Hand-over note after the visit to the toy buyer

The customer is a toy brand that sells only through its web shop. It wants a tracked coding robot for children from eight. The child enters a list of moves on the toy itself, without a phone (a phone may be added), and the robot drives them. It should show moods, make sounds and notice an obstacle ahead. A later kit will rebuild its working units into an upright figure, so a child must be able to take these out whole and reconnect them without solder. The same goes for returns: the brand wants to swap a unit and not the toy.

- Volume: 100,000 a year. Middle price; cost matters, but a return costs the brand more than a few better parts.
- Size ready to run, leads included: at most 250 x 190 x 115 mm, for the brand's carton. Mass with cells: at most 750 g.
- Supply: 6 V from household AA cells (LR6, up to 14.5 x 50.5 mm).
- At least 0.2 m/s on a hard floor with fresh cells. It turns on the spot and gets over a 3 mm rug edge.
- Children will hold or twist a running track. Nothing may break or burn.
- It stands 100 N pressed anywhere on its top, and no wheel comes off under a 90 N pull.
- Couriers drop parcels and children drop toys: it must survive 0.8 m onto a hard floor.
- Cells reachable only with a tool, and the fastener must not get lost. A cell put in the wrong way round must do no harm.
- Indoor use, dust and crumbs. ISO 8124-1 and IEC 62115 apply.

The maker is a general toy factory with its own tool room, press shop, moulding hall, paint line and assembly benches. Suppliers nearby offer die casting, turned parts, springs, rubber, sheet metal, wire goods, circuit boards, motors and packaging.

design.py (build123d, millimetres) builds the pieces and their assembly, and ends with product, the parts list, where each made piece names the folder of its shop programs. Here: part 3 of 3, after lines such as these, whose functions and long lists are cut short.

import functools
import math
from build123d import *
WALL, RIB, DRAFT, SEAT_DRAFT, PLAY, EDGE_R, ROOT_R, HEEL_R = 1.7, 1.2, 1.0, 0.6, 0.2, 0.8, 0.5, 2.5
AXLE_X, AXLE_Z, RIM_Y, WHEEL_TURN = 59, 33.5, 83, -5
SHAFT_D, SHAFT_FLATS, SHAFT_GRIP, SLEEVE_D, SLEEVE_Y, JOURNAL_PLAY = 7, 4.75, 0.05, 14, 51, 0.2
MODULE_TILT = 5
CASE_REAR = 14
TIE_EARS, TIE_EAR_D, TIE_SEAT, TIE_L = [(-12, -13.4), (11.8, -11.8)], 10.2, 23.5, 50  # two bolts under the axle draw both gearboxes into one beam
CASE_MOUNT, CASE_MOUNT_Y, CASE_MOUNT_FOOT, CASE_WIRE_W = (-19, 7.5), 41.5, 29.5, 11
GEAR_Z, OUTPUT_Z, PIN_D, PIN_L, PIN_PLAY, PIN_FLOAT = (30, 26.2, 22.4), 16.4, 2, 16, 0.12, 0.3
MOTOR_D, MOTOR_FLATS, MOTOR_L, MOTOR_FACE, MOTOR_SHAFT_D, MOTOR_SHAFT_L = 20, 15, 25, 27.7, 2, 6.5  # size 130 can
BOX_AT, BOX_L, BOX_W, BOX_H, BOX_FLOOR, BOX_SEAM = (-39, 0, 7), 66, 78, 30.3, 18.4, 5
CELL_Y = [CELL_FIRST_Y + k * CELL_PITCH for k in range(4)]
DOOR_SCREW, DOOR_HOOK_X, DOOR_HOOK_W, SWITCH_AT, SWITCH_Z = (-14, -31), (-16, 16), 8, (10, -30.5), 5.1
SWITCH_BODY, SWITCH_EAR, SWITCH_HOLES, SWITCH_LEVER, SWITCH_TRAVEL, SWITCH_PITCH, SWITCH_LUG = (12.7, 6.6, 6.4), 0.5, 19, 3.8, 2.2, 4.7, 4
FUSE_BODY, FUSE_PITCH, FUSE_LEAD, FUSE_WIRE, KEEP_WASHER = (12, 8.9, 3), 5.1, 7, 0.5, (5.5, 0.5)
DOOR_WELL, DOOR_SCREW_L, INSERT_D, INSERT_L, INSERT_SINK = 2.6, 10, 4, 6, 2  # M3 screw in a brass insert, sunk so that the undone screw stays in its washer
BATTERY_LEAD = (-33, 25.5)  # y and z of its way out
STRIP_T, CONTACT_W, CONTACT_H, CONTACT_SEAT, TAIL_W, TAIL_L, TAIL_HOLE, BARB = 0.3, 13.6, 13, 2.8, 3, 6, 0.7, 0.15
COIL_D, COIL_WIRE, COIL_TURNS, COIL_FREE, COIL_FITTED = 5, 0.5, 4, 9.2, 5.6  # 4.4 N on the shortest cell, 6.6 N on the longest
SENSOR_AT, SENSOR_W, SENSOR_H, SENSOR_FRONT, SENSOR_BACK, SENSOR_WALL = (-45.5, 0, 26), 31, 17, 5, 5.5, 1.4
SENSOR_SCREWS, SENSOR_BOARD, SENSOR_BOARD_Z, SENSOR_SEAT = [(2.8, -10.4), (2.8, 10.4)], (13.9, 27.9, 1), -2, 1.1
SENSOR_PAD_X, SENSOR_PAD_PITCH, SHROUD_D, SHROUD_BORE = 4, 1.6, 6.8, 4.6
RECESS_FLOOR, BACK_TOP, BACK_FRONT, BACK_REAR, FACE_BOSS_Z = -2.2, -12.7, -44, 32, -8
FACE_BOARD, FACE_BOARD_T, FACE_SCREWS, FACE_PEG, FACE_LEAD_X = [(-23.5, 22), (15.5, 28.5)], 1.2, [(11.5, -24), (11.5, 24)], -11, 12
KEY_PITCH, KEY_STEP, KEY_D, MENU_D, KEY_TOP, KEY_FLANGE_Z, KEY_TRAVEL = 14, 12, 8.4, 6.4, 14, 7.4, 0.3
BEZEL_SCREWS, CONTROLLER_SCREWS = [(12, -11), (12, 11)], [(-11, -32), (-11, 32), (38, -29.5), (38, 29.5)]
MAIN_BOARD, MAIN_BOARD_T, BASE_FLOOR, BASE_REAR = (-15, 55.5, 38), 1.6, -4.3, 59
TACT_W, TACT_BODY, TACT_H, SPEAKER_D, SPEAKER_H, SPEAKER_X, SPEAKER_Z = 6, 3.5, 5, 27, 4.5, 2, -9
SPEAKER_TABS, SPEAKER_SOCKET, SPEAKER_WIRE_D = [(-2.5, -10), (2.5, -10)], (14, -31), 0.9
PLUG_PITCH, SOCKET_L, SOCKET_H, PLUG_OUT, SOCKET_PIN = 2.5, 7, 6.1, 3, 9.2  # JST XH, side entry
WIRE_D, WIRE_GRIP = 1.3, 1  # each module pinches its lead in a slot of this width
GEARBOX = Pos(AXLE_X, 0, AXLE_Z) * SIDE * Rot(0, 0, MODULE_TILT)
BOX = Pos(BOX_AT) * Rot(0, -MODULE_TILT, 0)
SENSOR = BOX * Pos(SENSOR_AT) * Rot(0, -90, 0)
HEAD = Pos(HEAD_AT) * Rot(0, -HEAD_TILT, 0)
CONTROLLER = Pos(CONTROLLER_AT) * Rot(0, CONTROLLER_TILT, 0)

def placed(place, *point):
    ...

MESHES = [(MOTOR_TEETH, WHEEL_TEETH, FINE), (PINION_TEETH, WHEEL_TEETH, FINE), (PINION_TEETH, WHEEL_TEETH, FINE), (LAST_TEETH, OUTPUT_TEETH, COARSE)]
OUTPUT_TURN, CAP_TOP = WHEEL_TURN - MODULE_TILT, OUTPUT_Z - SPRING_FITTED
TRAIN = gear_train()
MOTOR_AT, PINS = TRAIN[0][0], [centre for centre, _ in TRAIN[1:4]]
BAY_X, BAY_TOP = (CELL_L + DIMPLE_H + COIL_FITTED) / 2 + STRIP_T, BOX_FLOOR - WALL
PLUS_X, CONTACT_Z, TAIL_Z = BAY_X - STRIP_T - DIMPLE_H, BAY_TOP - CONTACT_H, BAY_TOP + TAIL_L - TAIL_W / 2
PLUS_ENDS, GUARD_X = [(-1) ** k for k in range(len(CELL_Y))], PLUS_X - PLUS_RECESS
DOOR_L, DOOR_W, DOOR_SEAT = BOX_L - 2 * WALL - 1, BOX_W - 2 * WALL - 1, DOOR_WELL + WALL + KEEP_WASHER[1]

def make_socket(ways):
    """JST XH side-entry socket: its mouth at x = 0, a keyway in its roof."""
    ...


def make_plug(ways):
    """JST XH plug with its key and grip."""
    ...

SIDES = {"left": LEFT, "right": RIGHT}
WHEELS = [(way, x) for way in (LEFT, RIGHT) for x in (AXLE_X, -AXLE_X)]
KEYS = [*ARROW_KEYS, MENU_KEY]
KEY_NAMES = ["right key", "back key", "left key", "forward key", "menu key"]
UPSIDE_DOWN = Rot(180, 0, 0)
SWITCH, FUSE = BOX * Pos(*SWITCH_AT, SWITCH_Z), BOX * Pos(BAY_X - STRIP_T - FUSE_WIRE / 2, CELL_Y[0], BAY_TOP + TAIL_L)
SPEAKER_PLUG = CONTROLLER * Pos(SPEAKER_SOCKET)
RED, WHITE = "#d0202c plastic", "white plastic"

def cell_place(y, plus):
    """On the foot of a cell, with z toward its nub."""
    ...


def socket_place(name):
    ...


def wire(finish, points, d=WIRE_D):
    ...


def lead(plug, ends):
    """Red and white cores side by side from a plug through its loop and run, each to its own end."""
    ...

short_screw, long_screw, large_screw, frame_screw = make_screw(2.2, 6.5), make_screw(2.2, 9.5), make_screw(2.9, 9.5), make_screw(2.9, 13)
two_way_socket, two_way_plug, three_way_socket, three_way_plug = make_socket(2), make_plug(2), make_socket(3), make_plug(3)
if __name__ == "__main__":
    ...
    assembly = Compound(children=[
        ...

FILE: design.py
        *[CONTROLLER * Pos(*at, -MAIN_BOARD_T - WALL) * UPSIDE_DOWN * long_screw for at in CONTROLLER_SCREWS],  # Cover screw
        *[socket_place(name) * three_way_socket for name in ("battery", "left motor")],  # Three-way socket
        *[socket_place(name) * three_way_plug for name in ("battery", "left motor")],  # Three-way plug
        *[place * two_way_socket for place in (socket_place("right motor"), SPEAKER_PLUG)],  # Two-way socket
        *[place * two_way_plug for place in (socket_place("right motor"), SPEAKER_PLUG)],  # Two-way plug
        socket_place("face") * make_socket(5),  # Five-way socket-1
        socket_place("face") * make_plug(5),  # Five-way plug-1
        socket_place("sensor") * make_socket(4),  # Four-way socket-1
        socket_place("sensor") * make_plug(4),  # Four-way plug-1
    ])

    GREEN, BLACK, GREY, SMOKE, NATURAL = "#6cb80e plastic", "#27272b plastic", "#aeb2ae plastic", "#242328 smoked plastic", "#efede4 plastic"
    MADE = [
        ("ABS", BLACK, ["Left frame", "Right frame", "Deck", "Sensor front", "Sensor back"]),
        ("ABS", GREEN, ["Drum", "Hub", "Head shell", "Head back", "Controller base", "Bezel", "Arrow key", "Menu key"]),
        ("ABS", GREY, ["Left gear case", "Right gear case", "Left gear cover", "Right gear cover", "Battery box", "Battery lid", "Battery door"]),
        ("PC", SMOKE, ["Visor", "Controller cover"]),
        ("acetal (POM)", NATURAL, ["Motor pinion", "Fine gear", "Coarse gear", "Output gear", "Output shaft", "Clutch cap", "Stub axle"]),
        ("TPE", "black rubber", ["Track"]),
        ("steel DC01", "nickel", ["Link contact", "End contact"]),
        ("spring steel", "nickel", ["Cell spring"]),
        ("spring steel", "steel", ["Clutch spring"]),
        ("FR4", "#10251a plastic", ["Main board", "Face board", "Sensor board"]),
    ]
    pieces = {name: {"folder": name.lower().replace(" ", "_"), "material": material, "finish": finish} for material, finish, names in MADE for name in names}
    for size, names in (("2.9x13", ("Frame",)), ("2.9x9.5", ("Hub", "Clutch")), ("2.2x9.5", ("Case", "Lid", "Head", "Cover")), ("2.2x6.5", ("Switch", "Sensor", "Face", "Bezel"))):
        pieces |= {f"{name} screw": {"bought": f"TAPPING {size}"} for name in names}
    for name, ways in (("Two-way", 2), ("Three-way", 3), ("Four-way", 4), ("Five-way", 5)):
        pieces[f"{name} socket"] = {"bought": f"JST S{ways}B-XH-A socket, 3 A", "material": "PA6", "finish": NATURAL, "grams": 0.15 * ways}
        pieces[f"{name} plug"] = {"bought": f"JST XHP-{ways} plug with crimp contacts, 3 A", "material": "PA6", "finish": NATURAL, "grams": 0.1 * ways}
    MOTOR = "brushed DC motor, size 130, 6 V, 10200 rpm, 3.7 mN m and 0.8 A stalled, knurled shaft, 100 nF across its tabs"
    TACT, SLIDE = "tact switch 6 x 6 x 5, 1.6 N, with return dome", "miniature slide switch with ears, 12.7 x 6.6, 28 V 5 A, with detent"
    pieces |= {
        "Gear pin": {"bought": f"ISO2338 {PIN_D}x{PIN_L}"},
        "Tie bolt": {"bought": f"ISO4762 M3x{TIE_L}"},
        "Tie nut": {"bought": "ISO4032 M3"},
        "Door screw": {"bought": f"ISO7045 M3x{DOOR_SCREW_L}"},
        "Door insert": {"bought": f"INSERT M3x{INSERT_L}"},
        "Cell": {"bought": "CELL AA", "grams": 23},
        "Motor": {"bought": MOTOR, "material": "steel", "finish": "zinc steel", "grams": 12},
        "Motor rotor": {"bought": MOTOR, "material": "steel", "finish": "steel", "grams": 6},
        "Tact switch": {"bought": TACT, "material": "PA6", "finish": BLACK, "grams": 0.2},
        "Tact plunger": {"bought": TACT, "material": "PA6", "finish": BLACK, "grams": 0.05},
        "Power switch": {"bought": SLIDE, "material": "steel", "finish": "nickel", "grams": 2.2},
        "Power slider": {"bought": SLIDE, "material": "PA6", "finish": BLACK, "grams": 0.1},
        "Fuse": {"bought": "radial resettable fuse, 30 V, holds 1.35 A, trips at 2.7 A", "material": "epoxy", "finish": "yellow plastic", "grams": 0.5},
        "Retaining washer": {"bought": "retaining washer for M3, 5.5 x 0.5, keeps the door's screw captive", "material": "PA6", "finish": NATURAL, "grams": 0.01},
        "Speaker": {"bought": "speaker 27 mm, 8 ohm 0.5 W", "material": "steel", "finish": "zinc steel", "grams": 5},
    }

    def copies(name, *numbers):
        return [f"{name}-{k}" for k in numbers]

    def put(names, way=None, travel=30):
        return {"put": [names] if isinstance(names, str) else names, **({"from": way, "travel": travel} if way else {})}

    def up(frame):
        return frame.z_axis.direction

    bodies, joints, couples, joins, drives, stops, springs, groups = {"chassis": []}, [], [], [], [], [], [], []

    def turning(name, names, at):
        bodies[name] = names
        joints.append({"name": name, "type": "hinge", "on": "chassis", "moves": name, "at": at, "axis": [0, -1, 0]})

    for n, (side, way) in enumerate(SIDES.items(), 1):
        rear, front, Side, out = 2 * n - 1, 2 * n, side.capitalize(), Vector(0, -way, 0)
        gears = [f"Motor pinion-{n}", *copies("Fine gear", rear, front), f"Coarse gear-{n}", f"Output gear-{n}"]
        axes = [f"{side} {name}" for name in ("rotor", "first gear", "second gear", "third gear", "drive")]
        wheel = lambda k: [f"Drum-{k}", f"Hub-{k}", f"Hub screw-{k}", f"Stub axle-{k}"]
        clutch = [f"Output shaft-{n}", gears[4], *(f"Clutch {name}-{n}" for name in ("spring", "cap", "screw"))]
        turning(axes[4], [*wheel(rear), *clutch], [AXLE_X, -way * SLEEVE_Y, AXLE_Z])
        springs.append({"copy": clutch[2], **{end: [axes[4], placed(GEARBOX, 0, 0, way * z)] for end, z in (("from", CAP_TOP), ("to", OUTPUT_Z))}})
        turning(f"{side} idler", wheel(front), [-AXLE_X, -way * SLEEVE_Y, AXLE_Z])
        for k in (3, 2, 1, 0):
            turning(axes[k], [gears[k], *[f"Motor rotor-{n}"] * (k == 0)], placed(GEARBOX, *TRAIN[k][0], way * GEAR_Z[max(k - 1, 0)]))
            couples.append({"follows": axes[k], "drive": axes[k + 1], "ratio": -MESHES[k][1] / MESHES[k][0], "between": gears[k:k + 2]})
        couples.append({"follows": f"{side} idler", "drive": axes[4], "between": copies("Drum", front, rear), "belt": f"Track-{n}"})  # the rims drive it by friction; the blades catch its ribs only if it slips
        drives.append({"joint": axes[4], "by": [f"Motor-{n}", f"Motor rotor-{n}"], "rated": 0.1, "peak": 0.15, "speed": 510, "brake": False})  # the peak is where the clutch slips
        joins += [[gears[0], f"Motor rotor-{n}", "press"], [f"Stub axle-{rear}", clutch[0], "press"], *([f"Drum-{k}", f"Hub-{k}", "snap"] for k in (rear, front))]
        groups += [
            {"group": f"{side} motor", "steps": [put([f"Motor-{n}", f"Motor rotor-{n}"]), put(gears[0], out, 10)]},
            {"group": f"{side} clutch", "steps": [put(clutch[0]), *(put(name, -out, 20) for name in clutch[1:])]},
            {"group": f"{side} gearbox", "steps": [
                put(f"{Side} gear case-1"), put(f"@{side} motor", out), put(copies("Gear pin", *range(3 * n - 2, 3 * n + 1)), out, 25),
                put(f"@{side} clutch", out), put(gears[3], out, 45), put(gears[2], out, 40), put(gears[1], out, 40),
                put(f"Stub axle-{rear}", out, 15), put(f"{Side} gear cover-1", out, 45), put(copies("Case screw", *range(3 * n - 2, 3 * n + 1)), out)]},
            {"group": f"{side} side", "steps": [put(f"{Side} frame-1"), put(f"Stub axle-{front}", -out, 40)]},
            *({"group": f"wheel {k}", "steps": [put(f"Drum-{k}"), put(f"Hub-{k}", out, 35)]} for k in (rear, front))]

    key_caps = [*copies("Arrow key", 1, 2, 3, 4), "Menu key-1"]
    for k, (name, cap, at) in enumerate(zip(KEY_NAMES, key_caps, KEYS), 1):
        bodies[name] = [cap, f"Tact plunger-{k}"]  # the cap only rests on the plunger, and can rise by its float
        joints.append({"name": name, "type": "slide", "on": "chassis", "moves": name, "at": placed(CONTROLLER, *at, KEY_FLANGE_Z), "axis": -up(CONTROLLER),
                       "range": [0, KEY_TRAVEL], "holds_by": "hand"})
        stops += [{"joint": name, "at": at, "between": [f"Tact plunger-{k}", f"Tact switch-{k}"]} for at in (0, KEY_TRAVEL)]
        joins.append([f"Tact switch-{k}", "Main board-1", "solder"])
    bodies["power switch"] = ["Power slider-1"]
    joints.append({"name": "power switch", "type": "slide", "on": "chassis", "moves": "power switch", "at": SWITCH.position, "axis": BOX.x_axis.direction,
                   "range": [0, SWITCH_TRAVEL], "holds_by": ["Power slider-1", "Power switch-1"]})
    stops += [{"joint": "power switch", "at": at, "between": ["Power slider-1", "Power switch-1"]} for at in (0, SWITCH_TRAVEL)]
    sockets = [*copies("Three-way socket", 1, 2), "Four-way socket-1", "Five-way socket-1", *copies("Two-way socket", 1, 2)]
    plugs = [name.replace("socket", "plug") for name in sockets]
    contacts = [*copies("Link contact", 1, 2, 3), *copies("End contact", 1, 2)]
    joins += [["Speaker-1", "Controller base-1", "glue"], ["Fuse-1", "End contact-1", "solder"], *([name, "Main board-1", "solder"] for name in sockets)]
    joins += [[name, "Battery box-1", "press"] for name in contacts]  # by their barbs
    joins.append(["Door insert-1", "Battery box-1", "press"])  # pressed in hot
    sprung = [*copies("Link contact", 1, 2, 3), "End contact-2"]
    for k, (name, at) in enumerate(zip(sprung, zip(CELL_Y, PLUS_ENDS)), 1):
        joins.append([f"Cell spring-{k}", name, "solder"])
        springs.append({"copy": f"Cell spring-{k}", "from": ["chassis", placed(cell_place(*at), 0, 0, -COIL_FITTED)], "to": ["chassis", cell_place(*at).position]})
        groups.append({"group": f"contact {k}", "steps": [put(name), put(f"Cell spring-{k}", up(cell_place(*at)), 10)]})
    joins += [[plug, socket, "press"] for plug, socket in zip(plugs, sockets)]  # a friction lock that a hand pulls apart

    groups += [
        {"group": "gearboxes", "steps": [put("@left gearbox"), put("@right gearbox", [0, 1, 0], 10), put(copies("Tie nut", 1, 2), [0, 1, 0], 20),
                                         put(copies("Tie bolt", 1, 2), [0, -1, 0], 70)]},
        {"group": "sensor", "steps": [put("Sensor back-1"), put("Sensor board-1", up(SENSOR), 10), put("Sensor front-1", up(SENSOR), 10),
                                      put(copies("Sensor screw", 1, 2), -up(SENSOR), 12)]},
        {"group": "battery box", "steps": [
            put("Battery box-1"), put("Door insert-1", -up(BOX), 15), put("End contact-1", -up(BOX)), *(put(f"@contact {k}", -up(BOX)) for k in range(1, 5)),
            put(["Power switch-1", "Power slider-1"], -up(BOX), 20), put(copies("Switch screw", 1, 2), -up(BOX), 15),
            put("Fuse-1", up(BOX), 20),
            put("@sensor", up(BOX), 20), put("Battery lid-1", up(BOX), 15), put(copies("Lid screw", 1, 2), up(BOX), 15)]},
        {"group": "head", "steps": [
            put("Head shell-1"), put("Face board-1", up(HEAD), 15), put(copies("Face screw", 1, 2), up(HEAD), 15), put("Visor-1", up(HEAD), 20),
            put("Head back-1", -up(HEAD), 25), put(copies("Head screw", 1, 2, 3, 4), -up(HEAD), 40)]},
        {"group": "main board", "steps": [
            put("Main board-1"), *(put([f"Tact switch-{k}", f"Tact plunger-{k}"], up(CONTROLLER), 10) for k in range(1, 6)), put(sockets, up(CONTROLLER), 10)]},
        {"group": "keypad", "steps": [put("Bezel-1"), put(key_caps, -up(CONTROLLER), 15), put("@main board", -up(CONTROLLER), 15),
                                      put(copies("Bezel screw", 1, 2), -up(CONTROLLER), 10)]},
        {"group": "controller", "steps": [
            put("Controller base-1"), put("Speaker-1", up(CONTROLLER), 20), put("@keypad", up(CONTROLLER), 20), put(plugs[-1], CONTROLLER.x_axis.direction, 8),
            put("Controller cover-1", up(CONTROLLER), 40), put(copies("Cover screw", 1, 2, 3, 4), -up(CONTROLLER), 40)]},
        {"group": "top", "steps": [put("Deck-1"), put("@head", [0, 0, 1], 20), put("@controller", [0, 0, 1], 50)]}]

    order = [
        *groups, put("@left side"), put("@gearboxes", [0, 1, 0], 25), put("Frame screw-13", [0, -1, 0]),
        put("@battery box", [0, 1, 0], 20), put(copies("Frame screw", 9, 10), [0, -1, 0]),
        put("@top", [0, 1, 0], 10), put(copies("Frame screw", 1, 2, 3, 4), [0, -1, 0]),
        put("@right side", [0, 1, 0], 55), put(copies("Frame screw", 5, 6, 7, 8, 11, 12, 14), [0, 1, 0]),
        *(step for k, (way, _) in enumerate(WHEELS, 1) for step in (put(f"@wheel {k}", [0, -way, 0], 15), put(f"Hub screw-{k}", [0, -way, 0], 35))),
        {"put": copies("Track", 1, 2), "in_place": "opened"},  # endless; they are stretched 3 % to pass the rims
        put(plugs[:-1], CONTROLLER.x_axis.direction, 20), put(copies("Cell", 1, 2, 3, 4), -up(BOX), 25), put("Retaining washer-1", -up(BOX), 10),
        {**put("Battery door-1", placed(Rot(0, -MODULE_TILT, 0), 0, -1, -0.3), 25),
         "turn": {"at": placed(BOX, 0, DOOR_W / 2, WALL), "axis": BOX.x_axis.direction, "angle": 14}},
        put("Door screw-1", -up(BOX), 15)]

    # Rails: 6 V from four AA cells, through the resettable fuse, the slide switch (the only stop, it cuts everything) and the battery lead, 2 A at most;
    # 3.3 V, 0.5 A from the main board's low-dropout regulator.
    # Motors: 6 V, 0.8 A stalled, each by its own two-core lead on an H-bridge of 4 A MOSFETs with dead time. The clutch slips at 0.5 A;
    # the controller reads each bridge's shunt, and stops a motor that takes over 0.35 A for two seconds. No brakes, no encoders.
    # Face board: 3.3 V, 0.1 A, clock and data, by a four-core lead. Sensor: 3.3 V, 38 kHz emitter drive and echo, by a four-core ribbon. All these cores are 26 AWG.
    # Speaker: on the main board's speaker stage, by a 28 AWG lead that goes round the board's edge to a plug.
    def in_frame(frame, *points):
        return [placed(frame, *p) for p in points]

    pin_z, (lead_y, lead_z), wall_x = SWITCH_Z + SWITCH_BODY[2] + SWITCH_LUG, BATTERY_LEAD, BOX_L / 2
    (switch_x, switch_y), tail_x = SWITCH_AT, BAY_X - STRIP_T
    cables = [
        *lead("battery", [
            in_frame(BOX, *((wall_x + x, lead_y - 0.7, lead_z) for x in (1, -1, -3)), (17, lead_y, lead_z), (switch_x, switch_y, 20), (switch_x, switch_y, pin_z)),
            in_frame(BOX, *((wall_x + x, lead_y + 0.7, lead_z) for x in (1, -1, -3)), (22, -27, 26.5), (17, 0, lead_z), (19, CELL_Y[3] - 5, TAIL_Z + 1), (tail_x, CELL_Y[3], TAIL_Z))]),
        wire(RED, [*in_frame(FUSE, (-3, -FUSE_PITCH, 0), (-2, -FUSE_PITCH - 4, 0), (-8, -FUSE_PITCH - 6, 1)),
                   *in_frame(BOX, (switch_x - 2, -27, 23), (switch_x - SWITCH_PITCH, switch_y, 20), (switch_x - SWITCH_PITCH, switch_y, pin_z))]),
        *(core for side, way in SIDES.items() for core in lead(f"{side} motor", [
            in_frame(GEARBOX, *((CASE_REAR + x, CASE_WIRE_W, way * 2 - k * 0.7) for x in (1.5, -1, -4, -16)), (-25, MOTOR_AT[1] + k * 2.5, way * (MOTOR_FACE - MOTOR_L + 3)),
                     (MOTOR_AT[0] + MOTOR_FLATS / 2 + 1.5, MOTOR_AT[1] + k * 2.5, way * (MOTOR_FACE - MOTOR_L + 3))) for k in (-1, 1)])),
        *lead("face", [in_frame(HEAD, *((BACK_REAR + x, k * WIRE_D, BACK_TOP + WIRE_GRIP / 2) for x in (2, -1)), (FACE_LEAD_X + 7, k * 2, BACK_TOP + 3),
                                (FACE_LEAD_X, k * PLUG_PITCH, -5), (FACE_LEAD_X, k * PLUG_PITCH, -FACE_BOARD_T))
                       for k in (-1.5, -0.5, 0.5, 1.5)]),
        *lead("sensor", [in_frame(SENSOR, *((SENSOR_H / 2 + x, k * WIRE_D, 0) for x in (3, 1, -2)), (SENSOR_PAD_X, k * SENSOR_PAD_PITCH, SENSOR_BOARD_Z + SENSOR_BOARD[2]))
                         for k in (-1.5, -0.5, 0.5, 1.5)]),
        *(wire(colour, [*in_frame(CONTROLLER, (SPEAKER_X + x, y, SPEAKER_Z + 3), (SPEAKER_X + x + 1, y - 1.5, -3.9), (8 + k, -18, -3), (17 + k, -28, -3), (23 + k, -37, -3),
                                  (24.5 + k, -40.5, 0), (24 + k, -37, 3.2)),
                        *in_frame(SPEAKER_PLUG, *((PLUG_OUT + out, k * PLUG_PITCH, SOCKET_H / 2) for out in (3, -2)))], SPEAKER_WIRE_D)
          for colour, k, (x, y) in zip((RED, WHITE), (-0.5, 0.5), SPEAKER_TABS))]

    product = {
        "name": "Tracked coding robot", "yearly": 100000, "pieces": pieces, "bodies": bodies, "joins": joins, "joints": joints, "stops": stops,
        "couples": couples, "springs": springs, "drives": drives, "cables": cables, "order": order,
        "rolls": {"along": [-1, 0, 0], "wheels": [[joint, bodies[joint][0]] for side in SIDES for joint in (f"{side} drive", f"{side} idler")]},
        "show": [{"move": {"forward key": KEY_TRAVEL}, "seconds": 0.3}, {"move": {"forward key": 0}, "seconds": 0.3}, {"light": True, "seconds": 0.5},
                 {"move": {"roll": 300}, "seconds": 2.5}, {"move": {"roll": 0}, "seconds": 2.5}],
        "spec": {"size": [190, 169, 101], "grams": 592, "volts": 6},
    }
